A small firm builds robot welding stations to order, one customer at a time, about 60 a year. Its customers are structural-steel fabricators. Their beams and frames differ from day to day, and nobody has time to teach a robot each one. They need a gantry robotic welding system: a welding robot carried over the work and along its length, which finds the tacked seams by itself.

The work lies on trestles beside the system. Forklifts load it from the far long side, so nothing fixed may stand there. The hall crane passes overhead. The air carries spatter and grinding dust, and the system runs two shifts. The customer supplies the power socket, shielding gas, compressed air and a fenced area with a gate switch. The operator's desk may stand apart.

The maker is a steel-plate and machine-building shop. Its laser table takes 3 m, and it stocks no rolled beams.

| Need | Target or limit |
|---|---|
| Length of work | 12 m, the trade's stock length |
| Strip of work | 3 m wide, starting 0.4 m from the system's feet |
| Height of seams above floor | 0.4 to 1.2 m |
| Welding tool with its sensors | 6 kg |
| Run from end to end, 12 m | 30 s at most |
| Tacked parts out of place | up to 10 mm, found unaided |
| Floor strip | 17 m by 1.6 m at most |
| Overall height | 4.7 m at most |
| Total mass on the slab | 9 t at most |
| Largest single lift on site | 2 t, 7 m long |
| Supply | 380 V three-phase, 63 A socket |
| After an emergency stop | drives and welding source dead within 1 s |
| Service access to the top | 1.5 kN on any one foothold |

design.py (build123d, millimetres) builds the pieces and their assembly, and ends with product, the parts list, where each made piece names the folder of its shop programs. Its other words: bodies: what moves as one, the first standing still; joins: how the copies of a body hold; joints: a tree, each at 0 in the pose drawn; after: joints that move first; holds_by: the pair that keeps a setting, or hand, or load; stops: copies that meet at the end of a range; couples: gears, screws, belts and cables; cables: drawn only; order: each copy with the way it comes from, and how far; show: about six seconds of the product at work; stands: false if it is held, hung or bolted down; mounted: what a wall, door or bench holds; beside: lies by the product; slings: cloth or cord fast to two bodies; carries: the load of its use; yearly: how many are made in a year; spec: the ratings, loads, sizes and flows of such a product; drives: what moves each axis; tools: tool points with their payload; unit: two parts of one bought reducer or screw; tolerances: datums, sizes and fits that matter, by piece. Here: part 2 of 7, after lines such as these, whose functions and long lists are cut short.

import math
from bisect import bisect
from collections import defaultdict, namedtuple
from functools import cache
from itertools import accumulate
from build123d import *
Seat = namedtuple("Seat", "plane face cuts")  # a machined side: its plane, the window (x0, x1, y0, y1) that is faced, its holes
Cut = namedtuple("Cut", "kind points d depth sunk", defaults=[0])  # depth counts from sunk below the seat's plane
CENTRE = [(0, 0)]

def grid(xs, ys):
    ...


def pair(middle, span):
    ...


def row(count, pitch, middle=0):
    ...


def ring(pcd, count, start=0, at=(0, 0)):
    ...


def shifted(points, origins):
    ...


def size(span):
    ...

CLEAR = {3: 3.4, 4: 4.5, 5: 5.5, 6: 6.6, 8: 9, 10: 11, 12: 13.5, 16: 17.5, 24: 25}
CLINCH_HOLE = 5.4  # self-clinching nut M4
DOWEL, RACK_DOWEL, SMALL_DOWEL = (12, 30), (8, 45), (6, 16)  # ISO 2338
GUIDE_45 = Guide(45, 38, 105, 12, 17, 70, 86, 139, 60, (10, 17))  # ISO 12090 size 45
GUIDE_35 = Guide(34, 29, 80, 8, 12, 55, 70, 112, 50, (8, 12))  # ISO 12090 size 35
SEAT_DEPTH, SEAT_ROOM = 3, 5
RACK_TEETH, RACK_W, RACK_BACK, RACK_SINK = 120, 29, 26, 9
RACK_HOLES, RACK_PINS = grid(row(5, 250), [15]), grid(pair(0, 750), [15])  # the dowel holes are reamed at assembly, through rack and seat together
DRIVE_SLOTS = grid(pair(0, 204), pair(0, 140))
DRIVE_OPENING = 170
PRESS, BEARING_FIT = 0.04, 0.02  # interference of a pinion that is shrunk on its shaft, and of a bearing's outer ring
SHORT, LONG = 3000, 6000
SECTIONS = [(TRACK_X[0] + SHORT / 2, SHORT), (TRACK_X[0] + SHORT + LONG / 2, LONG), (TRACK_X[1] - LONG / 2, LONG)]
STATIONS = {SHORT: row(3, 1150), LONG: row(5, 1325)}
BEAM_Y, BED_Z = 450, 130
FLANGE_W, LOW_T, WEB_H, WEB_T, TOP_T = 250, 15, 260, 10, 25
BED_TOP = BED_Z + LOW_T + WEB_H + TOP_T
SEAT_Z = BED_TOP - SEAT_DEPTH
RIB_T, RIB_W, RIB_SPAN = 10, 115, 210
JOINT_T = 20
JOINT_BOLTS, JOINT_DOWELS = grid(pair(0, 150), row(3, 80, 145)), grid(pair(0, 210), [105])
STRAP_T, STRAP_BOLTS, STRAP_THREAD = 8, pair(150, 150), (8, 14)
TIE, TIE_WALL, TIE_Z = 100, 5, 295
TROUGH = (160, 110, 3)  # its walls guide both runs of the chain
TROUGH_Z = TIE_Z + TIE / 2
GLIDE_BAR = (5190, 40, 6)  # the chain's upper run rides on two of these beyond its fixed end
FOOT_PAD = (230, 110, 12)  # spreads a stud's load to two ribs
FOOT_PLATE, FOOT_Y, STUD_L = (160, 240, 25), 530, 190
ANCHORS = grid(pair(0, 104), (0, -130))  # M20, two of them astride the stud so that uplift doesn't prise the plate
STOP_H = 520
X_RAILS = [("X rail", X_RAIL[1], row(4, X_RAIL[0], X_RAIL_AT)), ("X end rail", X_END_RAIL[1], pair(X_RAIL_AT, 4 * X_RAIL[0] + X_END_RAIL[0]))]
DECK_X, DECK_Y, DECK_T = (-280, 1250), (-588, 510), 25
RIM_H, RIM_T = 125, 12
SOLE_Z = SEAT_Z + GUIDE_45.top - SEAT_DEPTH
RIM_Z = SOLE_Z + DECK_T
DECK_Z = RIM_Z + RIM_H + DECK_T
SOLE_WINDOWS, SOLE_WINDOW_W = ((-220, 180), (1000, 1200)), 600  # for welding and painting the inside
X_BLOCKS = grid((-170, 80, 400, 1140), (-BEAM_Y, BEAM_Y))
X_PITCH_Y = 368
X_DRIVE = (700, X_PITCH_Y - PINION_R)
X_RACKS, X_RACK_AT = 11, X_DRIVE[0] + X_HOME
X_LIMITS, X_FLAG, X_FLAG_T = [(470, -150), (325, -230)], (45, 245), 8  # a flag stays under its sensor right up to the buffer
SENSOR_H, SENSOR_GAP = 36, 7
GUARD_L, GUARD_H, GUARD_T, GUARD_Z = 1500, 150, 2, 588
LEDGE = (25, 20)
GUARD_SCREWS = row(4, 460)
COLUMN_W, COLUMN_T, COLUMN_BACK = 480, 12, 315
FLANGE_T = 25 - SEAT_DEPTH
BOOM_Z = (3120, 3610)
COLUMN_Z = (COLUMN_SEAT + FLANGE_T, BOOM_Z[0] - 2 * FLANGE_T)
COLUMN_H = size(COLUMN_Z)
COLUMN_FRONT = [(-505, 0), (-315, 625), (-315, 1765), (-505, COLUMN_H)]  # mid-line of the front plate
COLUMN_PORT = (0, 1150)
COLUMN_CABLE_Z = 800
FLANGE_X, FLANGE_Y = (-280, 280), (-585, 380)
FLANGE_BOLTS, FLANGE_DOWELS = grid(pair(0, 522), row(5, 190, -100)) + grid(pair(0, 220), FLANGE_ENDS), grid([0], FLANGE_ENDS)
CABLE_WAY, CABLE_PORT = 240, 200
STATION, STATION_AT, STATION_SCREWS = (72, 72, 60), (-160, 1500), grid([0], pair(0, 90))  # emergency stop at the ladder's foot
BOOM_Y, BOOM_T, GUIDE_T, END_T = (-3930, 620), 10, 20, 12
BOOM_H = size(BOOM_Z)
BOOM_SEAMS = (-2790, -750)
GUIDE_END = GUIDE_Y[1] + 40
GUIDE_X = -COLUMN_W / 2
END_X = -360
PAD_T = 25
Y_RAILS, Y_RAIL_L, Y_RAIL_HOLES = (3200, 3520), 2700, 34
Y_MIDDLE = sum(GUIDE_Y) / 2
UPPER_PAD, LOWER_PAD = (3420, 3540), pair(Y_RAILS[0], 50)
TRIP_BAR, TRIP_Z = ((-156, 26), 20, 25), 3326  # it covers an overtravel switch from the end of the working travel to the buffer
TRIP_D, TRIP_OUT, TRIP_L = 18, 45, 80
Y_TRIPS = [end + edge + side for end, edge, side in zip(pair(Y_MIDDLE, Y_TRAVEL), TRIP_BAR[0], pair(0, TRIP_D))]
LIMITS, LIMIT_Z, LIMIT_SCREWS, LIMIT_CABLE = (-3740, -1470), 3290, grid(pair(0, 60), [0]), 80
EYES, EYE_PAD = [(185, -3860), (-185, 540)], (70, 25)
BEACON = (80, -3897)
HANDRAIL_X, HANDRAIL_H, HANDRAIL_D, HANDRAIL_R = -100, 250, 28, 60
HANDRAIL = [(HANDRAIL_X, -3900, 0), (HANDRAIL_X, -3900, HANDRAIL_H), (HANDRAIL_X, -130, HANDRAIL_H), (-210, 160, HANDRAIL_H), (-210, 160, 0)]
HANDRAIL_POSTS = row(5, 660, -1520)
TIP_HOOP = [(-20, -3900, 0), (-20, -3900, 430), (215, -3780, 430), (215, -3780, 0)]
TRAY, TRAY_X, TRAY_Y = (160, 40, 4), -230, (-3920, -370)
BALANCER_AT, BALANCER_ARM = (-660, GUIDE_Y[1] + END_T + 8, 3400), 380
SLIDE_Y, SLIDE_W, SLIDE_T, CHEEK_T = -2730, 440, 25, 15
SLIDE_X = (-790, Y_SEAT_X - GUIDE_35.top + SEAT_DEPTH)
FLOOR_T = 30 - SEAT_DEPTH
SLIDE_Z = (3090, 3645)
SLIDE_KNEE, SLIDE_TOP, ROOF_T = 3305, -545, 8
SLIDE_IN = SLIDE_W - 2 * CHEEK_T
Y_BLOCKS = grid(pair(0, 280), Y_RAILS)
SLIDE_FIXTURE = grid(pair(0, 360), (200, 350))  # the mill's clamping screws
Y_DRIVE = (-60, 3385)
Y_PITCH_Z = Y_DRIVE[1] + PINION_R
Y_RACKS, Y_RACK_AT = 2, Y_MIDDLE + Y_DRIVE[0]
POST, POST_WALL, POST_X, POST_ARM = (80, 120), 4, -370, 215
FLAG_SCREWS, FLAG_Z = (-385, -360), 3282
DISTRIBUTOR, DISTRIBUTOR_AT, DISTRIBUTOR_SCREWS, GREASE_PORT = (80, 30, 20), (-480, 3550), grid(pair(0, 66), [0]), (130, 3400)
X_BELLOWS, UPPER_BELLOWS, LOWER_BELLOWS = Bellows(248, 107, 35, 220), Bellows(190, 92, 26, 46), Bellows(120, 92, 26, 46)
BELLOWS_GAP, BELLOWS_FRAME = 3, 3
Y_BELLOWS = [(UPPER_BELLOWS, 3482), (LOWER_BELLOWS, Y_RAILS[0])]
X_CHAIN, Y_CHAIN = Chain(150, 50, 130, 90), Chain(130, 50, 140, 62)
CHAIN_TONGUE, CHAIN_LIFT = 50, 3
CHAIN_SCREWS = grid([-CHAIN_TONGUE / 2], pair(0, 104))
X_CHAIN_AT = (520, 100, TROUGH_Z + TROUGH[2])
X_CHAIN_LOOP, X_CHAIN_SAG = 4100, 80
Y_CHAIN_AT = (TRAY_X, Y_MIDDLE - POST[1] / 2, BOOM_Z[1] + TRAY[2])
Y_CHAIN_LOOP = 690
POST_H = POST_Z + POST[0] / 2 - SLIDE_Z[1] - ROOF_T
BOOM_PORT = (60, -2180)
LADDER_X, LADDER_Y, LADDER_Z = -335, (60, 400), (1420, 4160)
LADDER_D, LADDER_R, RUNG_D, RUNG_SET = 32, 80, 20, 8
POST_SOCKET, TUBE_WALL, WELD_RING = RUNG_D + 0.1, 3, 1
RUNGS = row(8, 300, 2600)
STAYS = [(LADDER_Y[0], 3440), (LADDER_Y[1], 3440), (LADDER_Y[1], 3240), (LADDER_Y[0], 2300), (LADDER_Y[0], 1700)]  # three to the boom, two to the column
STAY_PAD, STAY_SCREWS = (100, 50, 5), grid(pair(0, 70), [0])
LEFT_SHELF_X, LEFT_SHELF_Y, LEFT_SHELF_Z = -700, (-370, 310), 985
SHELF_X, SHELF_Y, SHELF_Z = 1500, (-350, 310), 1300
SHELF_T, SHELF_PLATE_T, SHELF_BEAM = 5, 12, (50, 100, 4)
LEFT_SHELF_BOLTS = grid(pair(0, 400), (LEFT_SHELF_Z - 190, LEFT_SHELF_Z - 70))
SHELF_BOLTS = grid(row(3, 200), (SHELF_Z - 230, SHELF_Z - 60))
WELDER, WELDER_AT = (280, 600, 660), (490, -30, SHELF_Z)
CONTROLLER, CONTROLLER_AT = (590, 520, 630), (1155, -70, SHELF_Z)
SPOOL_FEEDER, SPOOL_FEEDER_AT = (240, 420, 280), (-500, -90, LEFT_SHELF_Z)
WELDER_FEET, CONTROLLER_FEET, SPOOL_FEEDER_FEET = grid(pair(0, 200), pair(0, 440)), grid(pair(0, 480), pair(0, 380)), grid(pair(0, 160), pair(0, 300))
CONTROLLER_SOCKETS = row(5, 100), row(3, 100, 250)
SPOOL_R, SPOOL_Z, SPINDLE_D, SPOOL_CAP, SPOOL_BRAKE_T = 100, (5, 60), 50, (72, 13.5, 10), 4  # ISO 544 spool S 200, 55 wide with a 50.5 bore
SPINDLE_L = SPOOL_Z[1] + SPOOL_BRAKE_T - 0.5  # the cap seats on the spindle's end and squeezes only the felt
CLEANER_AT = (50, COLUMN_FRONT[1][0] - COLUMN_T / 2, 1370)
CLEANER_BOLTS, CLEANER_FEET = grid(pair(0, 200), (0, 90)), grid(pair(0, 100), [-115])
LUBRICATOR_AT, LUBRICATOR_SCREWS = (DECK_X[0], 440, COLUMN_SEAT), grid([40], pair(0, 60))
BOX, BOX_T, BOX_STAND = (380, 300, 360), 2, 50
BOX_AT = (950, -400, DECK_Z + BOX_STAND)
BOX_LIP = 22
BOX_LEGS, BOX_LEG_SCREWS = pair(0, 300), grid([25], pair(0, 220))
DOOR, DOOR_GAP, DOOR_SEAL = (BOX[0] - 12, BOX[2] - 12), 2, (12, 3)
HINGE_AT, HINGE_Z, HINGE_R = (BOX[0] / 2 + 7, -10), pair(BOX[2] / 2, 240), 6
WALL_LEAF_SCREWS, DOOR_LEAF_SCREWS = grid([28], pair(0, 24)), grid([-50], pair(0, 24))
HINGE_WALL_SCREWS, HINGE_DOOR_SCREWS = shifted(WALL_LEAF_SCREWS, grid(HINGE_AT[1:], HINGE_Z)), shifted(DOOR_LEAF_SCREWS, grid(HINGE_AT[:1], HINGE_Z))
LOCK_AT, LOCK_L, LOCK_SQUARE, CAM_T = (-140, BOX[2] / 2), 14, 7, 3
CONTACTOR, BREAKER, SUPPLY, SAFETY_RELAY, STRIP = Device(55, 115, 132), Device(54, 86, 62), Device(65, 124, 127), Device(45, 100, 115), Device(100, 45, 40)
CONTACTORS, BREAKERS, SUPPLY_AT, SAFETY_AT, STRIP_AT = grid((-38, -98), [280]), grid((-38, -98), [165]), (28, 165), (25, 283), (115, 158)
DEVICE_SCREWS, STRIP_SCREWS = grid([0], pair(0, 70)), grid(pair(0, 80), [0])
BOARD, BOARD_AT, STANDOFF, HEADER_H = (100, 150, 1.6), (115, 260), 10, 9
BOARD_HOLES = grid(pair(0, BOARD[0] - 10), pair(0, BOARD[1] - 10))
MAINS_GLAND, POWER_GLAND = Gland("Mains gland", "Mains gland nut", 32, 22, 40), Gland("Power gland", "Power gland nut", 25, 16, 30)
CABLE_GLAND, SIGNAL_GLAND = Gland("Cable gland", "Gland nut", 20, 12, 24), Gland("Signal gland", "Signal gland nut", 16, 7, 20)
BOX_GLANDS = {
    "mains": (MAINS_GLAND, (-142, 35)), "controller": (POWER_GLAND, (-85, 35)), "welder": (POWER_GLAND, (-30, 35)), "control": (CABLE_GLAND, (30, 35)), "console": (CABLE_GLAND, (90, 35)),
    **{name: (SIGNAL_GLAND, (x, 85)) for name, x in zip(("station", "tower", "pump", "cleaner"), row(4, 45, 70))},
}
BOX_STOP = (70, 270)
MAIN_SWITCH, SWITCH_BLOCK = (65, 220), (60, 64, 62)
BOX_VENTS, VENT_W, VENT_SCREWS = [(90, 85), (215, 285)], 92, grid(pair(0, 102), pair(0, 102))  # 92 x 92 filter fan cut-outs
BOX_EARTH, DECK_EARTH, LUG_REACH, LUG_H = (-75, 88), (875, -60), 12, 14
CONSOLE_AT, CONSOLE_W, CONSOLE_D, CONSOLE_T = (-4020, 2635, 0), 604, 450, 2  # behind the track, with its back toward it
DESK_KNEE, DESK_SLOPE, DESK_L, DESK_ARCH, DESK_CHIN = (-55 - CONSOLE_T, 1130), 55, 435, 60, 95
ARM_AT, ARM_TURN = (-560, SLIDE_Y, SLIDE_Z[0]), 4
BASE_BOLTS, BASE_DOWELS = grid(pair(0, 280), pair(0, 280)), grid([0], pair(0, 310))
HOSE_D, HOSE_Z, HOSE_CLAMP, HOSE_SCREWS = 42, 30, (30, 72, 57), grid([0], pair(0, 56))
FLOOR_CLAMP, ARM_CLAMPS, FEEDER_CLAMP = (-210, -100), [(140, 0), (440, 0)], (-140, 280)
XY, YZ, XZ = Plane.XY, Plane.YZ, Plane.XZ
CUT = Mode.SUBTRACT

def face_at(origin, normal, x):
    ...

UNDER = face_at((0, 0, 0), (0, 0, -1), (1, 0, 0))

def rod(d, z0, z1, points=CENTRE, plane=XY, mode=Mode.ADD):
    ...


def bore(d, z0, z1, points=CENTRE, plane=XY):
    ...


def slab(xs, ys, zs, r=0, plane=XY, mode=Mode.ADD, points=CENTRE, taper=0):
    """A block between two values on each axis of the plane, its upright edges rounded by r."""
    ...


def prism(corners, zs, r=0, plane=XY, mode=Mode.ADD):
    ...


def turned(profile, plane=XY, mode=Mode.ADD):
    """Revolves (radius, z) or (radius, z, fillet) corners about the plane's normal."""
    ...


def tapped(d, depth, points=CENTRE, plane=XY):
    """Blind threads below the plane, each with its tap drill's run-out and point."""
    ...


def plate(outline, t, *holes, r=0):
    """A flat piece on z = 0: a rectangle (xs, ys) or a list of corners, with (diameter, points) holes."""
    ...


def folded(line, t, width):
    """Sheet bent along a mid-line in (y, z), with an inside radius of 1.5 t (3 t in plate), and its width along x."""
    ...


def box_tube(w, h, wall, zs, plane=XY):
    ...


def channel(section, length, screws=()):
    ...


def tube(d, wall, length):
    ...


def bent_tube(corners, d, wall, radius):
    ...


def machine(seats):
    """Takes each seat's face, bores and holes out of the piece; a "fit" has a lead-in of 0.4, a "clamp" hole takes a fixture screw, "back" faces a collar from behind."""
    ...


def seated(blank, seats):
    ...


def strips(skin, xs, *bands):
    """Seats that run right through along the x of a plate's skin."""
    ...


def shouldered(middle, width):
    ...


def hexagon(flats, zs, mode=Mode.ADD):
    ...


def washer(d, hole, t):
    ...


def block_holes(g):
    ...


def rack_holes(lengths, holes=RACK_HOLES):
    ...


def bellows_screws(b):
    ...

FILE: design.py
def chain_pins(c, loop, end, rise=0, sag=0):
    """The pins in (x, z), from the fixed end at x = 0 out to the loop and back to the moving end."""
    low = CHAIN_LIFT + c.high / 2
    lower, turn, upper = round(loop / c.pitch), round(math.pi * c.radius / c.pitch), round((loop - end) / c.pitch)
    pins = [(loop * k / lower, low) for k in range(lower)]
    pins += [(loop + c.radius * math.sin(math.pi * k / turn), low + c.radius * (1 - math.cos(math.pi * k / turn))) for k in range(turn)]
    for k in range(upper + 1):
        t = math.pi * min(k / (upper - 1), 1)
        pins.append((loop + (end - loop) * k / upper, low + 2 * c.radius + rise * (1 - math.cos(t)) / 2 - sag * math.sin(t) ** 2))
    return pins


X_PINS = chain_pins(X_CHAIN, X_CHAIN_LOOP, DECK_X[1] - X_CHAIN_AT[0] - 10, DECK_Z - X_CHAIN_AT[2] - 2 * X_CHAIN.radius, X_CHAIN_SAG)
Y_PINS = chain_pins(Y_CHAIN, Y_CHAIN_LOOP, Y_CHAIN_AT[1] - SLIDE_Y + POST[1] / 2)


def energy_chain(c, pins):
    """Closed links with a notch and a pin at each joint, and a screw tongue at each end."""
    points = [Vector(p) for p in pins]

    def band(half, notch):
        edges = []
        for side in (1, -1):
            edge = [points[0] + Vector(0, side * half)]
            for a, b, d in zip(points, points[1:], points[2:]):
                come, go = (b - a).normalized(), (d - b).normalized()
                out = (come + go).normalized().rotate(Axis.Z, 90 * side)
                corner = b + out * half
                edge += [corner - come * notch, corner - out * notch / 2, corner + go * notch] if notch else [corner]
            edges.append(edge + [points[-1] - Vector(0, side * half)])
        return edges[0] + edges[1][::-1]

    with BuildPart() as chain:
        for x, z in (pins[0], pins[-1]):
            sole = z - c.high / 2 - CHAIN_LIFT
            slab((x - CHAIN_TONGUE, x + 10), pair(0, c.width), (sole, sole + 2 * CHAIN_LIFT))
            bore(CLEAR[6], sole, sole + 2 * CHAIN_LIFT, shifted(CHAIN_SCREWS, [(x, 0)]))
        prism(band(c.high / 2, 5), pair(0, c.width), plane=XZ)
        prism(band(c.high / 2 - 5, 0), pair(0, c.width - 20), plane=XZ, mode=CUT)
        with Locations(*[XZ.offset(y) for y in pair(0, c.width)]), Locations(*pins[1:-1]):
            Cylinder(7, 4, mode=CUT)
    return chain.part


def make_x_energy_chain():
    return energy_chain(X_CHAIN, X_PINS)


def make_y_energy_chain():
    return energy_chain(Y_CHAIN, Y_PINS)


# ---------------------------------------------------------------- track


def bar_span(section):
    return pair(0, section - 2 * JOINT_T)


def low_flange(section):
    return plate((bar_span(section), pair(0, FLANGE_W)), LOW_T, (CLEAR[24], grid(STATIONS[section], [FOOT_Y - BEAM_Y])))


X_RAIL_SCREWS = [x for _, count, middles in X_RAILS for middle in middles for x in row(count, GUIDE_45.pitch, middle)]


def in_section(section, points, facing=1):
    middle, length = section
    return [(facing * (x - middle), y) for x, y in points if abs(x - middle) < length / 2]


def x_rack_holes(section, holes):
    return in_section(section, shifted(rack_holes(X_RACKS, holes), [(X_RACK_AT, X_PITCH_Y - BEAM_Y)]))


def top_flange(section, rear):
    """The bar and its seats: for the rail and, on the rear beam, for the racks. The front beam lies the other way round."""
    holes, bands = [(GUIDE_45.screw, in_section(section, grid(X_RAIL_SCREWS, [0]), 1 if rear else -1))], [shouldered(0, GUIDE_45.width)]
    if rear:
        holes.append((8, x_rack_holes(section, RACK_HOLES + RACK_PINS)))
        bands.append((-FLANGE_W / 2, X_PITCH_Y + RACK_BACK - BEAM_Y))
    return plate((bar_span(section[1]), pair(0, FLANGE_W)), TOP_T, *holes), strips(XY.offset(TOP_T), bar_span(section[1]), *bands)


def make_low_flange_short():
    return low_flange(SHORT)


def make_low_flange_long():
    return low_flange(LONG)


def make_web_short():
    return plate((bar_span(SHORT), pair(0, WEB_T)), WEB_H)


def make_web_long():
    return plate((bar_span(LONG), pair(0, WEB_T)), WEB_H)


def make_rail_flange_short():
    return seated(*top_flange(SECTIONS[0], rear=False))


def make_rail_flange_long():
    return seated(*top_flange(SECTIONS[1], rear=False))


def make_rack_flange_left():
    return seated(*top_flange(SECTIONS[0], rear=True))


def make_rack_flange_middle():
    return seated(*top_flange(SECTIONS[1], rear=True))


def make_rack_flange_right():
    return seated(*top_flange(SECTIONS[2], rear=True))


def make_track_rib():
    snipe = 15  # clears the web's fillet welds
    return plate([(snipe, 0), (RIB_W, 0), (RIB_W, WEB_H), (snipe, WEB_H), (0, WEB_H - snipe), (0, snipe)], RIB_T)


def make_foot_pad():
    w, d, t = FOOT_PAD
    return plate((pair(0, w), (40 - d, 40)), t, (CLEAR[24], CENTRE), r=5)


def make_joint_plate():
    with BuildPart() as piece:
        slab(pair(0, FLANGE_W), (0, SEAT_Z - BED_Z - 2), (0, JOINT_T))
        bore(CLEAR[16], 0, JOINT_T, JOINT_BOLTS)
        bore(DOWEL[0], 0, JOINT_T, JOINT_DOWELS)
        tapped(*STRAP_THREAD, grid(STRAP_BOLTS, [JOINT_T / 2]), YZ.offset(FLANGE_W / 2))
    return piece.part


def make_joint_strap():
    return plate((pair(0, 60), (10, SEAT_Z - BED_Z - 10)), STRAP_T, (CLEAR[8], grid(pair(0, JOINT_T), STRAP_BOLTS)), r=3)


def make_cross_tie():
    with BuildPart() as piece:
        box_tube(TIE, TIE, TIE_WALL, pair(0, 2 * BEAM_Y - WEB_T))
    return piece.part


def make_track_limit_flag():
    (near, far), top = X_FLAG, SOLE_Z - SENSOR_H - SENSOR_GAP - TROUGH_Z
    return plate([(-40, 0), (40, 0), (far, top - 30), (far, top), (near, top), (near, top - 30), (-40, 20)], X_FLAG_T)


def make_trough_middle():
    return channel(TROUGH, LONG - 4, shifted(CHAIN_SCREWS, [(X_CHAIN_AT[0] - SECTIONS[1][0], 0)]))


def make_trough_right():
    return channel(TROUGH, LONG - 4)


def make_glide_bar():
    length, w, t = GLIDE_BAR
    return plate(((0, length), pair(0, w)), t)


def make_levelling_plate():
    w, d, t = FOOT_PLATE
    return plate((pair(0, w), (-d + 60, 60)), t, (24, CENTRE), (22, ANCHORS), r=10)


def make_track_stop():
    bolts = shifted(JOINT_BOLTS, grid(pair(0, 2 * BEAM_Y), [0]))
    covers = shifted(bellows_screws(X_BELLOWS), grid(pair(0, 2 * BEAM_Y), [BED_TOP + BELLOWS_GAP - BED_Z]))
    half, sill, (near, far) = BEAM_Y + FLANGE_W / 2, TROUGH_Z - BED_Z, pair(X_CHAIN_AT[1], TROUGH[0] + 30)  # the chain's loop passes this notch
    outline = [(-half, 0), (half, 0), (half, STOP_H), (far, STOP_H), (far, sill), (near, sill), (near, STOP_H), (-half, STOP_H)]
    return plate(outline, JOINT_T, (CLEAR[16], bolts), (6, covers), r=10)


# ---------------------------------------------------------------- carriage

X_BLOCK_SCREWS = shifted(block_holes(GUIDE_45), X_BLOCKS)
BOX_FEET = [(BOX_AT[0] + leg + math.copysign(x, leg), BOX_AT[1] + BOX[1] / 2 + y) for leg in BOX_LEGS for x, y in BOX_LEG_SCREWS]
X_CHAIN_SCREWS = shifted(CHAIN_SCREWS, [(X_CHAIN_AT[0] + X_PINS[-1][0], X_CHAIN_AT[1])])


def sensor_holes(places):
    return (5, shifted(LIMIT_SCREWS, places)), (30, shifted([(LIMIT_CABLE, 0)], places))


def carriage_sole():
    """The seats of all eight blocks are milled in one plane."""
    with BuildPart() as sole:
        add(plate((DECK_X, DECK_Y), DECK_T, (CLEAR[10], X_BLOCK_SCREWS), (DRIVE_OPENING, [X_DRIVE]), (12, shifted(DRIVE_SLOTS, [X_DRIVE])), *sensor_holes(X_LIMITS)))
        for span in SOLE_WINDOWS:
            slab(span, pair(0, SOLE_WINDOW_W), (0, DECK_T), 60, mode=CUT)
    return sole.part, strips(UNDER, DECK_X, *[pair(y, GUIDE_45.block_w + SEAT_ROOM) for y in (-BEAM_Y, BEAM_Y)])


def make_carriage_sole():
    return seated(*carriage_sole())


def carriage_deck():
    with BuildPart() as deck:
        slab(DECK_X, DECK_Y, (0, DECK_T))
        slab(pair(X_DRIVE[0], 290), (X_DRIVE[1] - 280, X_DRIVE[1] + 125), (0, DECK_T), 20, mode=CUT)
        bore(22, 0, DECK_T, X_BLOCK_SCREWS)  # a key reaches the blocks' screws through these
        bore(16, 0, DECK_T, FLANGE_BOLTS)
        bore(DOWEL[0], 0, DECK_T, FLANGE_DOWELS)
        bore(6, 0, DECK_T, BOX_FEET + X_CHAIN_SCREWS + [DECK_EARTH] + shifted(LUBRICATOR_SCREWS, [LUBRICATOR_AT[:2]]))
    return deck.part, strips(XY.offset(DECK_T), (DECK_X[0], FLANGE_X[1] + SEAT_ROOM), DECK_Y)


def make_carriage_deck():
    return seated(*carriage_deck())


def make_carriage_rim():
    return plate(((DECK_X[0] + RIM_T, DECK_X[1] - RIM_T), (0, RIM_H)), RIM_T)


def make_carriage_end():
    covers = shifted(bellows_screws(X_BELLOWS), grid(pair(0, 2 * BEAM_Y), [BED_TOP + BELLOWS_GAP - RIM_Z]))
    return plate(((DECK_Y[0], BEAM_Y + X_BELLOWS.width / 2), (0, RIM_H)), RIM_T, (6, covers))


def make_carriage_rib():
    return plate(((DECK_Y[0] + RIM_T, DECK_Y[1] - RIM_T), (0, RIM_H)), RIM_T)


def make_guard_ledge():
    return plate((pair(0, GUARD_L - 20), pair(0, LEDGE[0])), LEDGE[1], (6, grid(GUARD_SCREWS, [0])))


GUARD_FRONT = -LEDGE[0] / 2 - 2.5 * GUARD_T
GUARD_LINE = [(LEDGE[0] / 2 - 1, GUARD_T / 2), (GUARD_FRONT, GUARD_T / 2), (GUARD_FRONT, GUARD_T - GUARD_H)]


def make_guard():
    with BuildPart() as guard:
        add(folded(GUARD_LINE, GUARD_T, GUARD_L))
        bore(CLEAR[6], 0, GUARD_T, grid(GUARD_SCREWS, [0]))
    return guard.part


# ---------------------------------------------------------------- column


def column_side(*holes):
    """Its front edge lies behind the front plate's three flats."""
    (y0, z0), (y1, z1), (y2, z2), (y3, z3) = COLUMN_FRONT
    low, high, half = math.atan2(y1 - y0, z1 - z0), math.atan2(y2 - y3, z3 - z2), COLUMN_T / 2
    front = [(y0 + half / math.cos(low), z0), (y1 + half, z1 - half * math.tan(low / 2)), (y2 + half, z2 + half * math.tan(high / 2)), (y3 + half / math.cos(high), z3)]
    lifted = [(d, shifted(points, [(0, -COLUMN_Z[0])])) for d, points in holes]
    return plate([(COLUMN_BACK, 0), (COLUMN_BACK, COLUMN_H), *front[::-1]], COLUMN_T, (130, [COLUMN_PORT]), *lifted)


def make_column_left():
    return column_side((12, LEFT_SHELF_BOLTS), (8, shifted(STAY_SCREWS, STAYS[3:])))


def make_column_right():
    return column_side((12, SHELF_BOLTS))


def column_front_line():
    """Each end stops short, so that its square edge just meets the flange."""
    a, b, c, d = [Vector(p) for p in COLUMN_FRONT]
    ends = [p + (q - p).normalized() * COLUMN_T / 2 * abs((q - p).X / (q - p).Y) for p, q in ((a, b), (d, c))]
    return [(p.X, p.Y) for p in (ends[0], b, c, ends[1])]


def make_column_front():
    with BuildPart() as front:
        add(folded(column_front_line(), COLUMN_T, COLUMN_W))
        bore(8, *pair(-COLUMN_FRONT[1][0], COLUMN_T), shifted(CLEANER_BOLTS, [(CLEANER_AT[0], CLEANER_AT[2] - COLUMN_Z[0])]), XZ)
    return front.part


def make_column_back():
    station = shifted(STATION_SCREWS, [(STATION_AT[0], STATION_AT[1] - COLUMN_Z[0])])
    return plate((pair(0, COLUMN_W - 2 * COLUMN_T), (0, COLUMN_H)), COLUMN_T, (CABLE_PORT, [(0, COLUMN_CABLE_Z)]), (5, station))


def make_column_diaphragm():
    inside = (COLUMN_FRONT[1][0] + COLUMN_T / 2, COLUMN_BACK - COLUMN_T)
    return plate((pair(0, COLUMN_W - 2 * COLUMN_T), inside), BOOM_T, (CABLE_WAY, CENTRE), r=25)


def joint_flange(bolt_hole):
    """Welded on z = 0, then faced on top and reamed for two dowels."""
    t = FLANGE_T + SEAT_DEPTH
    return plate((FLANGE_X, FLANGE_Y), t, (bolt_hole, FLANGE_BOLTS), (DOWEL[0], FLANGE_DOWELS), (CABLE_WAY, CENTRE), r=10), strips(XY.offset(t), FLANGE_X, FLANGE_Y)


def make_column_flange():
    return seated(*joint_flange(CLEAR[16]))


# ---------------------------------------------------------------- boom

BOOM_X = pair(0, COLUMN_W)
WALL_Z = (BOOM_T, BOOM_H - BOOM_T)
BOOM_MIDDLE = sum(BOOM_Y) / 2
Y_BELLOWS_SCREWS = [(GUIDE_X - BELLOWS_GAP - out, z + across) for b, z in Y_BELLOWS for across, out in bellows_screws(b)]


def on_boom(points):
    return shifted(points, [(0, -BOOM_Z[0])])


def make_boom_flange():
    return seated(*joint_flange(16))


def make_boom_floor_tip():
    return plate((BOOM_X, (0, BOOM_SEAMS[0] - BOOM_Y[0])), BOOM_T)


def make_boom_floor_middle():
    return plate((BOOM_X, (0, size(BOOM_SEAMS))), BOOM_T)


def make_boom_floor_tail():
    return plate((BOOM_X, (BOOM_SEAMS[1], BOOM_Y[1])), BOOM_T, (CABLE_PORT, CENTRE))


def make_boom_roof_tip():
    along, aside = CHAIN_SCREWS[1]
    holes = (CLEAR[24], EYES[:1]), (20, [BEACON]), (CABLE_PORT, [BOOM_PORT]), (6, [(TRAY_X + aside, Y_CHAIN_AT[1] - along)])
    return plate((BOOM_X, (BOOM_Y[0], BOOM_MIDDLE)), BOOM_T, *holes, (POST_SOCKET, grid([HANDRAIL_X], HANDRAIL_POSTS[:2])))


def make_boom_roof_tail():
    return plate((BOOM_X, (BOOM_MIDDLE, BOOM_Y[1])), BOOM_T, (CLEAR[24], EYES[1:]), (POST_SOCKET, grid([HANDRAIL_X], HANDRAIL_POSTS[2:])))


def make_eye_pad():
    w, t = EYE_PAD
    return plate((pair(0, w), pair(0, w)), t, (24, CENTRE), r=5)


def make_boom_wall_right():
    return plate(((0, size(BOOM_Y) / 2), WALL_Z), BOOM_T)


def make_boom_wall_tail():
    return plate(((GUIDE_END, BOOM_Y[1]), WALL_Z), BOOM_T, (8, on_boom(shifted(STAY_SCREWS, STAYS[:3]))))


def make_boom_wall_guide():
    return plate(((BOOM_Y[0], GUIDE_END), WALL_Z), GUIDE_T, *sensor_holes(on_boom(grid(LIMITS, [LIMIT_Z]))), (TRIP_D, on_boom(grid(Y_TRIPS, [TRIP_Z]))))


def boom_diaphragm(left):
    return plate(((BOOM_X[0] + left, BOOM_X[1] - BOOM_T), WALL_Z), 8, (CABLE_WAY, [(0, BOOM_H / 2)]), r=25)


def make_boom_diaphragm_guide():
    return boom_diaphragm(GUIDE_T)


def make_boom_diaphragm_tail():
    return boom_diaphragm(BOOM_T)


def make_boom_tail_plate():
    return plate((BOOM_X, (0, BOOM_H)), BOOM_T)


TIP_SCREWS = grid(pair(5, 400), pair(BOOM_H / 2, 410))


def make_boom_tip_frame():
    return plate(((BOOM_X[0] + GUIDE_T, BOOM_X[1] - BOOM_T), WALL_Z), END_T, (CABLE_WAY, [(0, BOOM_H / 2)]), (8, TIP_SCREWS), r=10)


def make_boom_end_plate():
    return plate(((END_X, BOOM_X[1]), (0, BOOM_H)), END_T, (6, on_boom(Y_BELLOWS_SCREWS)), (CLEAR[8], TIP_SCREWS), r=3)


def make_boom_stop_plate():
    return plate(((END_X, GUIDE_X), (0, BOOM_H)), END_T, (6, on_boom(Y_BELLOWS_SCREWS)))


def y_rack_holes(holes):
    return shifted(rack_holes(Y_RACKS, holes), [(Y_MIDDLE - Y_RACK_AT, Y_PITCH_Z - sum(UPPER_PAD) / 2)])


def rail_pad(upper):
    """The bar and its seats, along x, which runs toward the boom's tip; y = 0 is the pad's middle."""
    span, along = UPPER_PAD if upper else LOWER_PAD, pair(0, Y_RAIL_L)
    rail_y, edge = Y_RAILS[upper] - sum(span) / 2, size(span) / 2
    holes, bands = grid(row(Y_RAIL_HOLES, GUIDE_35.pitch), [rail_y]), [(rail_y - GUIDE_35.width / 2, edge)]
    if upper:
        holes += y_rack_holes(RACK_HOLES + RACK_PINS)
        bands.append((-edge, Y_PITCH_Z + RACK_BACK - sum(span) / 2))
    return plate((along, (-edge, edge)), PAD_T, (8, holes)), strips(XY.offset(PAD_T), along, *bands)


def make_upper_rail_pad():
    return seated(*rail_pad(upper=True))


def make_lower_rail_pad():
    return seated(*rail_pad(upper=False))


def make_chain_tray():
    return channel(TRAY, size(TRAY_Y), shifted(CHAIN_SCREWS, [(sum(TRAY_Y) / 2 - Y_CHAIN_AT[1], 0)]))


def make_handrail():
    with BuildPart() as piece:
        add(bent_tube(HANDRAIL, HANDRAIL_D, TUBE_WALL, HANDRAIL_R))
        bore(RUNG_D, HANDRAIL_H - HANDRAIL_D, HANDRAIL_H, grid([HANDRAIL_X], HANDRAIL_POSTS))
    return piece.part


def make_handrail_post():
    return tube(RUNG_D, TUBE_WALL, BOOM_T + HANDRAIL_H - RUNG_SET)


def make_tip_hoop():
    return bent_tube(TIP_HOOP, HANDRAIL_D, TUBE_WALL, HANDRAIL_R)


def make_signal_tower():
    with BuildPart() as tower:
        turned([(4, -BOOM_T), (10, -BOOM_T), (10, 0), (28, 0), (28, 10), (11, 18), (11, 150), (25, 160), (25, 440, 8), (0, 440), (0, 150), (4, 150)])
        for z in row(3, 60, 290):
            turned([(24, z), (25, z), (25, z + 3), (24, z + 3)], mode=CUT)
    return tower.part


def make_limit_sensor():
    with BuildPart() as sensor:
        slab((-40, 40), (-18, 18), (0, 6), 4)
        slab((-22, 22), (-18, 18), (6, SENSOR_H), 3)
        bore(CLEAR[5], 0, 6, LIMIT_SCREWS)
    return sensor.part


def make_overtravel_switch():
    """Its lock nut lies on z = 0."""
    with BuildPart() as barrel:
        rod(TRIP_D, TRIP_OUT - TRIP_L, TRIP_OUT)
        hexagon(24, (0, 4))
    return barrel.part


def make_balancer_arm():
    return plate(((-15, BALANCER_ARM), pair(0, 16)), 16, (8, CENTRE))


def make_balancer():
    with BuildPart() as balancer:
        rod(8, 0, 16)
        rod(14, -50, 0)
        turned([(0, -16), (42, -16, 8), (42, 16, 8), (0, 16)], face_at((0, 0, -88), (1, 0, 0), (0, 1, 0)))
        rod(4, -310, -120)
        rod(20, -330, -305)
    return balancer.part


# ---------------------------------------------------------------- cross-slide


def on_slide(points):
    """From the machine's (x, z) to the slide's, whose origin is its lower rear edge."""
    return shifted(points, [(-SLIDE_X[1], -SLIDE_Z[0])])


def make_slide_cheek():
    corners = [(SLIDE_X[0], SLIDE_Z[0]), (SLIDE_X[1], SLIDE_Z[0]), (SLIDE_X[1], SLIDE_Z[1]), (SLIDE_TOP, SLIDE_Z[1]), (SLIDE_X[0], SLIDE_KNEE)]
    holes = (6, Y_BELLOWS_SCREWS + shifted(DISTRIBUTOR_SCREWS, [DISTRIBUTOR_AT])), (4, grid(FLAG_SCREWS, [FLAG_Z]))
    return plate(on_slide(corners), CHEEK_T, *[(d, on_slide(points)) for d, points in holes])


def slide_back():
    """Each block has a milled seat; the slide rests on the upper two by their seats' shoulders."""
    down, wide, middle = [(0, -SLIDE_Z[0])], GUIDE_35.block_w + 2 * SEAT_ROOM, sum(Y_RAILS) / 2
    blocks, drive = shifted(block_holes(GUIDE_35), shifted(Y_BLOCKS, down)), shifted([Y_DRIVE], down)
    holes = (CLEAR[8], blocks), (DRIVE_OPENING, drive), (12, shifted(DRIVE_SLOTS, drive)), (30, shifted([GREASE_PORT], down)), (CLEAR[6], SLIDE_FIXTURE)
    seats = Cut("window", [(y, z - middle - SEAT_ROOM * (z > middle)) for y, z in Y_BLOCKS], (104, wide, 10), SEAT_DEPTH)
    return plate((pair(0, SLIDE_IN), (0, size(SLIDE_Z))), SLIDE_T, *holes), [Seat(Plane((0, middle - SLIDE_Z[0], SLIDE_T)), None, [seats])]


def make_slide_back():
    return seated(*slide_back())


def slide_floor():
    """Its origin is the arm's first axis, on the underside, which is faced after welding."""
    outline = (SLIDE_X[0] - ARM_AT[0], SLIDE_X[1] - SLIDE_T - ARM_AT[0]), pair(0, SLIDE_IN)
    holes = (16, BASE_BOLTS), (DOWEL[0], BASE_DOWELS), (6, shifted(HOSE_SCREWS, [FLOOR_CLAMP]))
    return plate(outline, FLOOR_T + SEAT_DEPTH, *holes), strips(UNDER, *outline)


def make_slide_floor():
    return seated(*slide_floor())


def make_trip_bar():
    span, wide, high = TRIP_BAR
    return plate((span, pair(0, wide)), high)


def make_grease_distributor():
    w, h, t = DISTRIBUTOR
    return plate((pair(0, w), pair(0, h)), t, (CLEAR[6], DISTRIBUTOR_SCREWS), r=2)


def make_slide_roof():
    with BuildPart() as roof:
        slab((-110, SLIDE_X[1] - POST_X), pair(0, SLIDE_W), (0, ROOF_T), 3)
        slab((-32, 22), pair(0, POST[1] - 16), (0, ROOF_T), 8, mode=CUT)
    return roof.part


def make_chain_post():
    with BuildPart() as post:
        box_tube(*POST, POST_WALL, (0, POST_H + POST[0]))
        split(bisect_by=Plane((0, 0, POST_H), z_dir=(1, 0, 1)), keep=Keep.BOTTOM)
    return post.part


POST_ARM_SEATS = [Seat(face_at((TRAY_X - POST_X, -POST[1] / 2, 0), (0, -1, 0), (1, 0, 0)), None, [Cut("window", [(-8, -6)], (126, 50, 10), POST_WALL)])]


def make_chain_arm():
    with BuildPart() as arm:
        box_tube(POST[1], POST[0], POST_WALL, (-POST[0], POST_ARM), YZ)
        split(bisect_by=Plane((0, 0, 0), z_dir=(1, 0, 1)))
        machine(POST_ARM_SEATS)
        bore(CLEAR[6], -POST[0] / 2, POST_WALL - POST[0] / 2, [(TRAY_X - POST_X + y, -POST[1] / 2 - x) for x, y in CHAIN_SCREWS])
    return arm.part


FLAG_LINE = [(FLAG_SCREWS[0] - 10 - GUIDE_X, 1), (-40, 1), (-40, 70)]


def make_limit_flag():
    with BuildPart() as flag:
        add(folded(FLAG_LINE, 2, 30))
        bore(CLEAR[4], 0, 2, [(0, x - GUIDE_X) for x in FLAG_SCREWS])
    return flag.part


# ---------------------------------------------------------------- ladder


def ladder_hoop(y, toward):
    """Stile on the z axis and handrail beside it, bent as one loop; rungs and stays enter holes in the stile."""
    low, high = 0, size(LADDER_Z)
    with BuildPart() as hoop:
        with BuildLine(XZ) as path:
            Line((-2 * LADDER_R, (high - WELD_RING) / 2), (-2 * LADDER_R, low))
            ThreePointArc((-2 * LADDER_R, low), (-LADDER_R, low - LADDER_R), (0, low))
            Line((0, low), (0, high))
            ThreePointArc((0, high), (-LADDER_R, high + LADDER_R), (-2 * LADDER_R, high))
            Line((-2 * LADDER_R, high), (-2 * LADDER_R, (high + WELD_RING) / 2))
        with BuildSketch(Plane((-2 * LADDER_R, 0, (high - WELD_RING) / 2))):
            Circle(LADDER_D / 2)
            Circle(LADDER_D / 2 - TUBE_WALL, mode=CUT)
        sweep(path=path.wire())
        bore(RUNG_D, 0, -toward * LADDER_D, [(0, z - LADDER_Z[0]) for z in RUNGS], XZ)
        bore(RUNG_D, 0, LADDER_D, [(0, z - LADDER_Z[0]) for at, z in STAYS if at == y], YZ)
    return hoop.part


def make_ladder_hoop_front():
    return ladder_hoop(LADDER_Y[0], 1)


def make_ladder_hoop_rear():
    return ladder_hoop(LADDER_Y[1], -1)


def make_ladder_weld_ring():
    """The insert of the butt weld that closes a hoop."""
    return tube(LADDER_D, TUBE_WALL, WELD_RING)


def make_ladder_rung():
    with BuildPart() as rung:
        rod(RUNG_D, 0, size(LADDER_Y) - 2 * RUNG_SET)
    return rung.part


def make_ladder_stay():
    return tube(RUNG_D, TUBE_WALL, GUIDE_X - STAY_PAD[2] - LADDER_X - RUNG_SET)

def make_ladder_pad():
    return plate((pair(0, STAY_PAD[0]), pair(0, STAY_PAD[1])), STAY_PAD[2], (CLEAR[8], STAY_SCREWS), r=6)


# ---------------------------------------------------------------- shelves and carried equipment

SHELF_ROOT = COLUMN_W / 2 + SHELF_PLATE_T
LEFT_SHELF_W = -SHELF_ROOT - LEFT_SHELF_X
LEFT_SHELF_LINE = [(LEFT_SHELF_Y[0], -50), (LEFT_SHELF_Y[0], -SHELF_T / 2), (LEFT_SHELF_Y[1], -SHELF_T / 2), (LEFT_SHELF_Y[1], -50)]
CLEANER_LINE = [(-SHELF_T / 2, 115), (-SHELF_T / 2, -45), (-175, -45)]


def make_left_shelf():
    with BuildPart() as shelf:
        add(folded(LEFT_SHELF_LINE, SHELF_T, LEFT_SHELF_W))
        bore(CLEAR[8], -SHELF_T, 0, shifted(SPOOL_FEEDER_FEET, [(SPOOL_FEEDER_AT[0] - LEFT_SHELF_X - LEFT_SHELF_W / 2, SPOOL_FEEDER_AT[1])]))
    return shelf.part


def make_left_shelf_plate():
    return plate(((LEFT_SHELF_Y[0] - 5, LEFT_SHELF_Y[1] + 5), (-230, 15)), SHELF_PLATE_T, (CLEAR[12], shifted(LEFT_SHELF_BOLTS, [(0, -LEFT_SHELF_Z)])), r=3)


def gusset(length, high):
    return plate([(0, 0), (0, -high), (20, -high), (length, -15), (length, 0)], 8)


def make_left_shelf_gusset():
    return gusset(400, 200)


def make_shelf_gusset():
    return gusset(620, 150)


def make_shelf_plate():
    return plate((SHELF_Y, (-270, 15)), SHELF_PLATE_T, (CLEAR[12], shifted(SHELF_BOLTS, [(0, -SHELF_Z)])), r=3)


def shelf_beam(length):
    with BuildPart() as beam:
        box_tube(*SHELF_BEAM, (0, length), YZ)
    return beam.part


def make_shelf_beam():
    return shelf_beam(SHELF_X - SHELF_ROOT)


def tube_plug(w, h, wall):
    """Its ribbed body is driven into the open end of a box section."""
    with BuildPart() as plug:
        slab(pair(0, w), pair(0, h), (0, 4), 2 * wall)
        chamfer(plug.faces().sort_by(Axis.Z)[-1].edges(), 1.5)
        slab(pair(0, w - 2 * wall + PRESS), pair(0, h - 2 * wall + PRESS), (-14, 0), wall + 1)
        slab(pair(0, w - 4 * wall), pair(0, h - 4 * wall), (-14, 0), 2, mode=CUT)
    return plug.part


def make_shelf_beam_plug():
    return tube_plug(*SHELF_BEAM)


def make_chain_arm_plug():
    return tube_plug(POST[1], POST[0], POST_WALL)


def make_shelf_cross_beam():
    return shelf_beam(size(SHELF_Y) - 2 * SHELF_BEAM[0])


SHELF_SCREWS = shifted(WELDER_FEET, [WELDER_AT[:2]]) + shifted(CONTROLLER_FEET, [CONTROLLER_AT[:2]])


def make_shelf_top():
    return plate(((SHELF_ROOT, SHELF_X), SHELF_Y), SHELF_T, (CLEAR[8], SHELF_SCREWS))


def unit_feet(points):
    rod(36, 0, 20, points)
    bore(8, 0, 16, points)


def make_welder():
    w, d, h = WELDER
    with BuildPart() as case:
        slab(pair(0, w - 10), (15, h - 10), pair(0, d - 60), 12, XZ)
        unit_feet(WELDER_FEET)
        for side in (-1, 1):
            slab((-200, -80), (0, 8), pair(side * (w - 10) / 2, 6), plane=YZ, mode=CUT, points=grid([0, 280], row(6, 20, 520)))
        slab(pair(0, w - 50), (30, h - 30), (d / 2 - 31, d / 2 - 12), plane=XZ)
        rod(36, d / 2 - 13, d / 2 + 12, grid(pair(0, 130), (120, 300)), XZ)  # welding and coolant sockets
    return case.part


def make_welder_frame():
    w, d, h = WELDER
    with BuildPart() as frame:
        slab(pair(0, w), (10, h), (d / 2 - 30, d / 2), 18, XZ)
        slab(pair(0, w - 49), (29, h - 29), (d / 2 - 30, d / 2), 0, XZ, CUT)
        slab(pair(0, w - 40), (0, 22), (d / 2 - 11, d / 2), plane=XZ, points=grid([0], (190, 460)))
    return frame.part


def make_welder_panel():
    w, d, h = WELDER
    with BuildPart() as panel:
        slab(pair(0, w - 56), (488, h - 34), (d / 2 - 12, d / 2 - 2), 5, XZ)
        rod(30, d / 2 - 2, d / 2 + 14, grid(row(3, 70), [525]), XZ)
        slab((-30, 30), (575, 605), (d / 2 - 4, d / 2), plane=XZ, mode=CUT, points=grid(pair(0, 100), [0]))
    return panel.part


def make_welder_coolant_tank():
    with BuildPart() as tank:
        turned([(0, -10), (70, -10), (55, 50), (105, 55), (105, 230, 20), (25, 255), (25, 270), (0, 270)], Plane((40, -160, WELDER[2])))
    return tank.part


def make_arm_controller():
    w, d, h = CONTROLLER
    with BuildPart() as case:
        slab(pair(0, w), pair(0, d), (15, h), 8)
        unit_feet(CONTROLLER_FEET)
        slab(pair(0, w - 30), (35, h - 110), (d / 2, d / 2 + 10), 6, XZ)  # door
        slab((-4, 4), (60, 230), (d / 2 + 6, d / 2 + 10), plane=XZ, mode=CUT, points=grid(row(12, 40), [0]))
        rod(40, d / 2, d / 2 + 22, grid((-220, -150), [h - 55]), XZ)
        rod(44, -d / 2 - 25, -d / 2, grid(*CONTROLLER_SOCKETS), XZ)
    return case.part


SPOOL_HUB = face_at((-SPOOL_FEEDER[0] / 2, 170, 190), (-1, 0, 0), (0, 1, 0))


def make_spool_feeder():
    w, d, h = SPOOL_FEEDER
    with BuildPart() as case:
        prism([(-d / 2, 12), (d / 2, 12), (d / 2, h - 50), (d / 2 - 90, h), (-60, h), (-d / 2, h - 110)], pair(0, w), 40, YZ)
        fillet(case.faces().filter_by(Axis.X).edges(), 14)
        unit_feet(SPOOL_FEEDER_FEET)
        rod(70, -10, SPOOL_Z[0], plane=SPOOL_HUB)
        rod(SPINDLE_D, 0, SPINDLE_L, plane=SPOOL_HUB)
        bore(12, SPINDLE_L - 20, SPINDLE_L, plane=SPOOL_HUB)
        slab((-160, -20), (45, 190), (-w / 2, 12 - w / 2), 20, YZ, CUT)  # window on the feed rolls
        rod(44, -w / 2 + 2, 13 - w / 2, grid((-120, -60), (90, 140)), YZ)
        slab((-80, 80), (55, 150), (d / 2 - 10, d / 2), 12, XZ, CUT)
        rod(40, d / 2 - 11, d / 2 + 12, grid(pair(0, 80), [100]), XZ)
        slab((-50, 110), (h - 10, h + 36), (-12, 12), 14, YZ)  # handle
        slab((-30, 90), (h, h + 20), (-12, 12), 8, YZ, CUT)
    return case.part


def make_wire_spool():
    (low, high), hole = SPOOL_Z, (SPINDLE_D + 0.5) / 2
    with BuildPart() as spool:
        turned([(hole, low), (SPOOL_R, low), (SPOOL_R, low + 5), (90, low + 5), (90, high - 5), (SPOOL_R, high - 5), (SPOOL_R, high), (hole, high)], SPOOL_HUB)
    return spool.part


def make_spool_brake():
    return washer(SPOOL_CAP[0], SPINDLE_D + 0.5, SPOOL_BRAKE_T)


def make_spool_cap():
    return washer(*SPOOL_CAP)


def make_cleaner_bracket():
    with BuildPart() as bracket:
        add(folded(CLEANER_LINE, SHELF_T, 250))
        bore(CLEAR[8], 0, SHELF_T, CLEANER_BOLTS, XZ)
        bore(CLEAR[8], *pair(CLEANER_LINE[1][1], SHELF_T), CLEANER_FEET)
    return bracket.part


def make_torch_cleaner():
    """Hangs under its bracket at z = 0: reamer motor below, clamp and wire cutter above, valves and spray bottle at the foot."""
    with BuildPart() as unit:
        slab((-85, 85), (-260, -90), (-130, 0), 6)
        bore(8, -16, 0, CLEANER_FEET)
        slab((-75, 75), (-255, -185), (0, 60), 6)
        rod(56, 60, 100, [(20, -220)])
        bore(26, 50, 100, [(20, -220)])
        slab((-130, -60), (-245, -195), (40, 130), 8)
        slab((-160, 60), (-220, -150), (-250, -130), 6)
        rod(60, -30, 100, [(-235, -220)], YZ)
    return unit.part


def make_lubricator():
    with BuildPart() as pump:
        slab((-20, 60), (-50, 50), (0, 6), 5)
        slab((-130, -5), (-55, 55), (-50, 60), 8)
        turned([(0, 60), (52, 60), (52, 190), (56, 190), (56, 210, 6), (0, 210)], Plane((-68, 0, 0)))
        bore(CLEAR[6], 0, 6, LUBRICATOR_SCREWS)
    return pump.part


# ---------------------------------------------------------------- drive box

BOX_HALF = (BOX[0] - BOX_T) / 2
BOX_LINE = [(BOX_LIP - BOX_HALF, 1), (-BOX_HALF, 1), (-BOX_HALF, BOX[1] - 1), (BOX_HALF, BOX[1] - 1), (BOX_HALF, 1), (BOX_HALF - BOX_LIP, 1)]
LEG_LINE = [(40, 1.5), (0, 1.5), (0, BOX_STAND - BOX_T - 1.5), (-40, BOX_STAND - BOX_T - 1.5)]
BOX_SCREWS = shifted(DEVICE_SCREWS, [*CONTACTORS, *BREAKERS, SUPPLY_AT, SAFETY_AT]) + shifted(STRIP_SCREWS, [STRIP_AT])


def make_box_body():
    """Bent about x, which points down in the machine; y runs to the left and z to the back."""
    wall = face_at((BOX[2] / 2, 0, 0), (0, 0, 1), (0, 1, 0))
    with BuildPart() as box:
        add(folded(BOX_LINE, BOX_T, BOX[2]))
        glands = [(g.thread + 0.5, [at]) for g, at in BOX_GLANDS.values()]
        for d, points in ((CLEAR[4], BOX_SCREWS), (4.2, shifted(BOARD_HOLES, [BOARD_AT])), (CLEAR[6], [BOX_EARTH]), *glands):
            bore(d, BOX[1] - BOX_T, BOX[1], [(-x, y) for x, y in points], wall)
        bore(22.5, -BOX[0] / 2, BOX_T - BOX[0] / 2, [(BOX[2] / 2 - MAIN_SWITCH[1], MAIN_SWITCH[0])], XZ)
        vents, right = [(BOX[2] / 2 - z, y) for y, z in BOX_VENTS], (BOX[0] / 2 - BOX_T, BOX[0] / 2)
        slab(pair(0, VENT_W), pair(0, VENT_W), right, 1, XZ, CUT, vents)
        bore(CLEAR[4], *right, shifted(VENT_SCREWS, vents), XZ)
        for d, points in ((CLINCH_HOLE, HINGE_WALL_SCREWS), (22.5, [BOX_STOP])):
            bore(d, *right, [(BOX[2] / 2 - z, y) for y, z in points], XZ)
    return box.part


def make_box_lid():
    return plate((pair(0, BOX[0] + 4), (-4, BOX[1] + 2)), BOX_T, r=5)


def make_box_sill():
    return plate((pair(0, 2 * (BOX_HALF - BOX_LIP)), (0, BOX_LIP)), BOX_T)


def make_box_door():
    return plate((pair(0, DOOR[0]), pair(BOX[2] / 2, DOOR[1])), BOX_T, (CLEAR[4], HINGE_DOOR_SCREWS), (22.5, [LOCK_AT]), r=5)


def make_door_seal():
    (w, h), (wide, t) = [side - 4 for side in DOOR], DOOR_SEAL
    with BuildPart() as seal:
        slab(pair(0, w), pair(0, h), (-t, 0), 4)
        slab(pair(0, w - 2 * wide), pair(0, h - 2 * wide), (-t, 0), mode=CUT)
    return seal.part


def make_hinge_wall_leaf():
    """Its pin stands on z; the open door's leaf meets the lug."""
    r, high = HINGE_R, pair(0, 44)
    with BuildPart() as leaf:
        prism([(-r - 1, r + 0.5), (r + 1, r + 0.5), (r + 1, 0), (13, 0), (13, 10), (-1, 10), (-1, 40), (-r - 1, 40)], high)
        for zs in ((high[0], -10.1), (10.1, high[1])):
            rod(2 * r, *zs)
            slab((-r, r), (0, r + 1), zs)
        rod(5, *high)
        bore(CLEAR[4], -r - 1, -1, WALL_LEAF_SCREWS, YZ)
    return leaf.part


def make_hinge_door_leaf():
    with BuildPart() as leaf:
        rod(2 * HINGE_R, -10, 10)
        slab((-14, 0), (0, HINGE_R), (-10, 10))
        slab((-58, -14), (0, HINGE_R), (-20, 20))
        bore(5.1, -10, 10)
        bore(4, -HINGE_R, 0, DOOR_LEAF_SCREWS, XZ)
    return leaf.part


def make_lock_housing():
    with BuildPart() as housing:
        turned([(5.05, -LOCK_L), (11, -LOCK_L), (11, 0), (14, 0), (14, 5, 1), (5.05, 5)])
        slab((-1.5, 8.5), (-1.5, 8.5), (2, 5), mode=CUT)  # leaves the insert's lug a quarter turn
    return housing.part


def make_lock_insert():
    end = -LOCK_L - 0.1 - CAM_T
    with BuildPart() as insert:
        rod(10, end + CAM_T, 5)
        slab((0, 8), (-1.5, 1.5), (2.1, 5))
        slab(pair(0, LOCK_SQUARE), pair(0, LOCK_SQUARE), (end, 10))
        bore(5, end, end + 14)
    return insert.part


def make_lock_cam():
    """Cranked, so that its tongue lies behind the box's lip; its ramps draw the door onto its seal."""
    hub, lip = -LOCK_L - 0.1, -2 * BOX_T - DOOR_GAP
    with BuildPart() as cam:
        prism([(10, hub), (-16, hub), (-24, lip), (-38, lip), (-38, lip - CAM_T), (-25, lip - CAM_T), (-17, hub - CAM_T), (10, hub - CAM_T)], pair(0, 18), plane=XZ)
        slab(pair(0, LOCK_SQUARE + 0.1), pair(0, LOCK_SQUARE + 0.1), (hub - CAM_T, hub), mode=CUT)
        for side in (-1, 1):
            prism([(side * 3, lip), (side * 9, lip), (side * 9, lip - 2)], (-38, -24), plane=YZ, mode=CUT)
    return cam.part


def make_earth_lug():
    with BuildPart() as lug:
        slab((-6, LUG_REACH + 4), (-6, 6), (0, 1), 5)
        rod(6, 0, LUG_H, [(LUG_REACH, 0)])
        bore(6.4, 0, 1)
    return lug.part


def make_box_leg():
    with BuildPart() as leg:
        add(folded(LEG_LINE, 3, BOX[1] - 20))
        bore(CLEAR[6], 0, 3, [(y, x) for x, y in BOX_LEG_SCREWS])
    return leg.part


def device(w, h, deep):
    """A panel device on z = 0, with cooling slots and a row of terminals at each end of its face."""
    with BuildPart() as case:
        slab(pair(0, w), pair(0, h), (0, deep), 3)
        slab(pair(0, w - 8), pair(0, 18), (deep, deep + 12), points=grid([0], pair(0, h - 30)))
        slab(pair(0, w - 20), pair(0, 3), (deep - 2, deep), mode=CUT, points=grid([0], row(4, 8)))
        bore(4, 0, 8, DEVICE_SCREWS)
    return case.part


def make_power_supply():
    return device(*SUPPLY)


def make_contactor():
    return device(*CONTACTOR)


def make_safety_relay():
    return device(*SAFETY_RELAY)


def make_circuit_breaker():
    return device(*BREAKER)


def make_welder_breaker():
    return device(*BREAKER)


def make_terminal_strip():
    w, h, deep = STRIP
    with BuildPart() as strip:
        slab(pair(0, w), pair(0, h), (0, deep))
        bore(3, deep - 4, deep, grid(row(18, 5), pair(0, h - 10)))
        bore(4, 0, 8, STRIP_SCREWS)
    return strip.part


def make_stop_station():
    w, h, deep = STATION
    with BuildPart() as case:
        slab(pair(0, w), pair(0, h), (0, deep), 8)
        slab(pair(0, 24), pair(0, h + 34), (0, 6), 5)
        bore(CLEAR[5], 0, 6, STATION_SCREWS)
        bore(22, deep - 42, deep)
    return case.part


def vent(deep):
    """A louvred filter frame on z = 0, its duct reaching through the wall; mat and impeller aren't drawn"""
    with BuildPart() as frame:
        slab(pair(0, 116), pair(0, 116), (0, 8), 5)
        slab(pair(0, VENT_W - 1), pair(0, VENT_W - 1), (-deep, 0), 3)
        bore(VENT_W - 8, -deep, 4)
        slab(pair(0, 80), pair(0, 6), (3, 8), mode=CUT, points=grid([0], row(8, 10)))
        bore(4, 0, 7, VENT_SCREWS)
    return frame.part


def make_filter_fan():
    return vent(45)


def make_outlet_filter():
    return vent(12)


def make_relay_board():
    return plate((pair(0, BOARD[0]), pair(0, BOARD[1])), BOARD[2], (3.2, BOARD_HOLES))


def grommet(hole, t):
    r = hole / 2
    with BuildPart() as piece:
        turned([(r - 4, -4), (r - 0.5, -4), (r + 1, 0), (r, 0), (r, t), (r + 3, t), (r + 3, t + 4), (r - 4, t + 4)])
    return piece.part


def make_column_grommet():
    return grommet(CABLE_PORT, COLUMN_T)


def make_boom_grommet():
    return grommet(CABLE_PORT, BOOM_T)


def gland_body(g):
    r, high = g.flats / 2 - 0.5, g.thread + 7
    with BuildPart() as body:
        turned([(0, -9), (g.thread / 2, -9), (g.thread / 2, 0), (r, 0), (r, high, 4), (0, high)])
        hexagon(g.flats, (0, 5))
        hexagon(g.flats, (10, high - 8))
        bore(g.cable, -9, high)
    return body.part


def gland_nut(g):
    with BuildPart() as piece:
        hexagon(g.flats + 2, (0, 6))
        bore(g.thread, 0, 6)
    return piece.part


def make_mains_gland():
    return gland_body(MAINS_GLAND)


def make_mains_gland_nut():
    return gland_nut(MAINS_GLAND)


def make_power_gland():
    return gland_body(POWER_GLAND)


def make_power_gland_nut():
    return gland_nut(POWER_GLAND)


def make_cable_gland():
    return gland_body(CABLE_GLAND)


def make_gland_nut():
    return gland_nut(CABLE_GLAND)


def make_signal_gland():
    return gland_body(SIGNAL_GLAND)


def make_signal_gland_nut():
    return gland_nut(SIGNAL_GLAND)


def panel_switch(head, handle=0):
    """For a 22.5 hole, the panel's face on z = 0; head is the outline above it."""
    with BuildPart() as switch:
        turned([(0, -40), (11, -40), (11, 0), *head])
        if handle:
            slab((-3, 3), pair(0, handle), (head[-1][1], head[-1][1] + 16), 2)
    return switch.part


def make_mains_plug():
    with BuildPart() as plug:
        turned([(0, 0), (20, 0), (26, 40), (42, 70), (42, 160), (55, 165), (55, 185), (35, 185), (35, 250), (31, 250), (31, 190), (0, 190)])
        rod(8, 190, 240, ring(36, 5))
    return plug.part


def make_work_clamp():
    with BuildPart() as clamp:
        prism([(0, -14), (60, -14), (60, -45), (130, -45), (130, -27), (82, -27), (82, 27), (130, 27), (130, 45), (60, 45), (60, 14), (0, 14)], pair(0, 24), 4)
        rod(12, -90, 0, [(112, 0)], XZ)
        rod(8, 72, 152, [(82, 0)], YZ)
    return clamp.part


def make_gas_coupling():
    with BuildPart() as coupling:
        turned([(3.6, 0), (6, 0), (6, 20), (11, 20), (11, 55), (3.6, 55)])
    return coupling.part


def make_panel_nut():
    return tube(30, 4, 6)


def make_main_switch():
    return panel_switch([(33, 0), (33, 8), (22, 10), (22, 16), (0, 16)], 48)


def make_main_switch_block():
    """Its ring nut takes the handle's thread behind the wall."""
    w, h, deep = SWITCH_BLOCK
    with BuildPart() as block:
        slab(pair(0, w), pair(0, h), (0, deep), 4)
        bore(22, 0, 40)
    return block.part


def make_start_button():
    return panel_switch([(15, 0), (15, 10), (12, 10), (12, 14, 2), (0, 14)])


def make_stop_button():
    return panel_switch([(30, 0), (30, 2), (14, 2), (14, 20), (20, 20), (20, 32, 6), (0, 32)])


def make_key_switch():
    return panel_switch([(15, 0), (15, 12, 2), (0, 12)], 22)


# ---------------------------------------------------------------- console

DESK_UP = Vector(0, math.cos(math.radians(DESK_SLOPE)), math.sin(math.radians(DESK_SLOPE)))
DESK = face_at((0, *DESK_KNEE), (0, -DESK_UP.Z, DESK_UP.Y), (1, 0, 0)).offset(CONSOLE_T / 2)
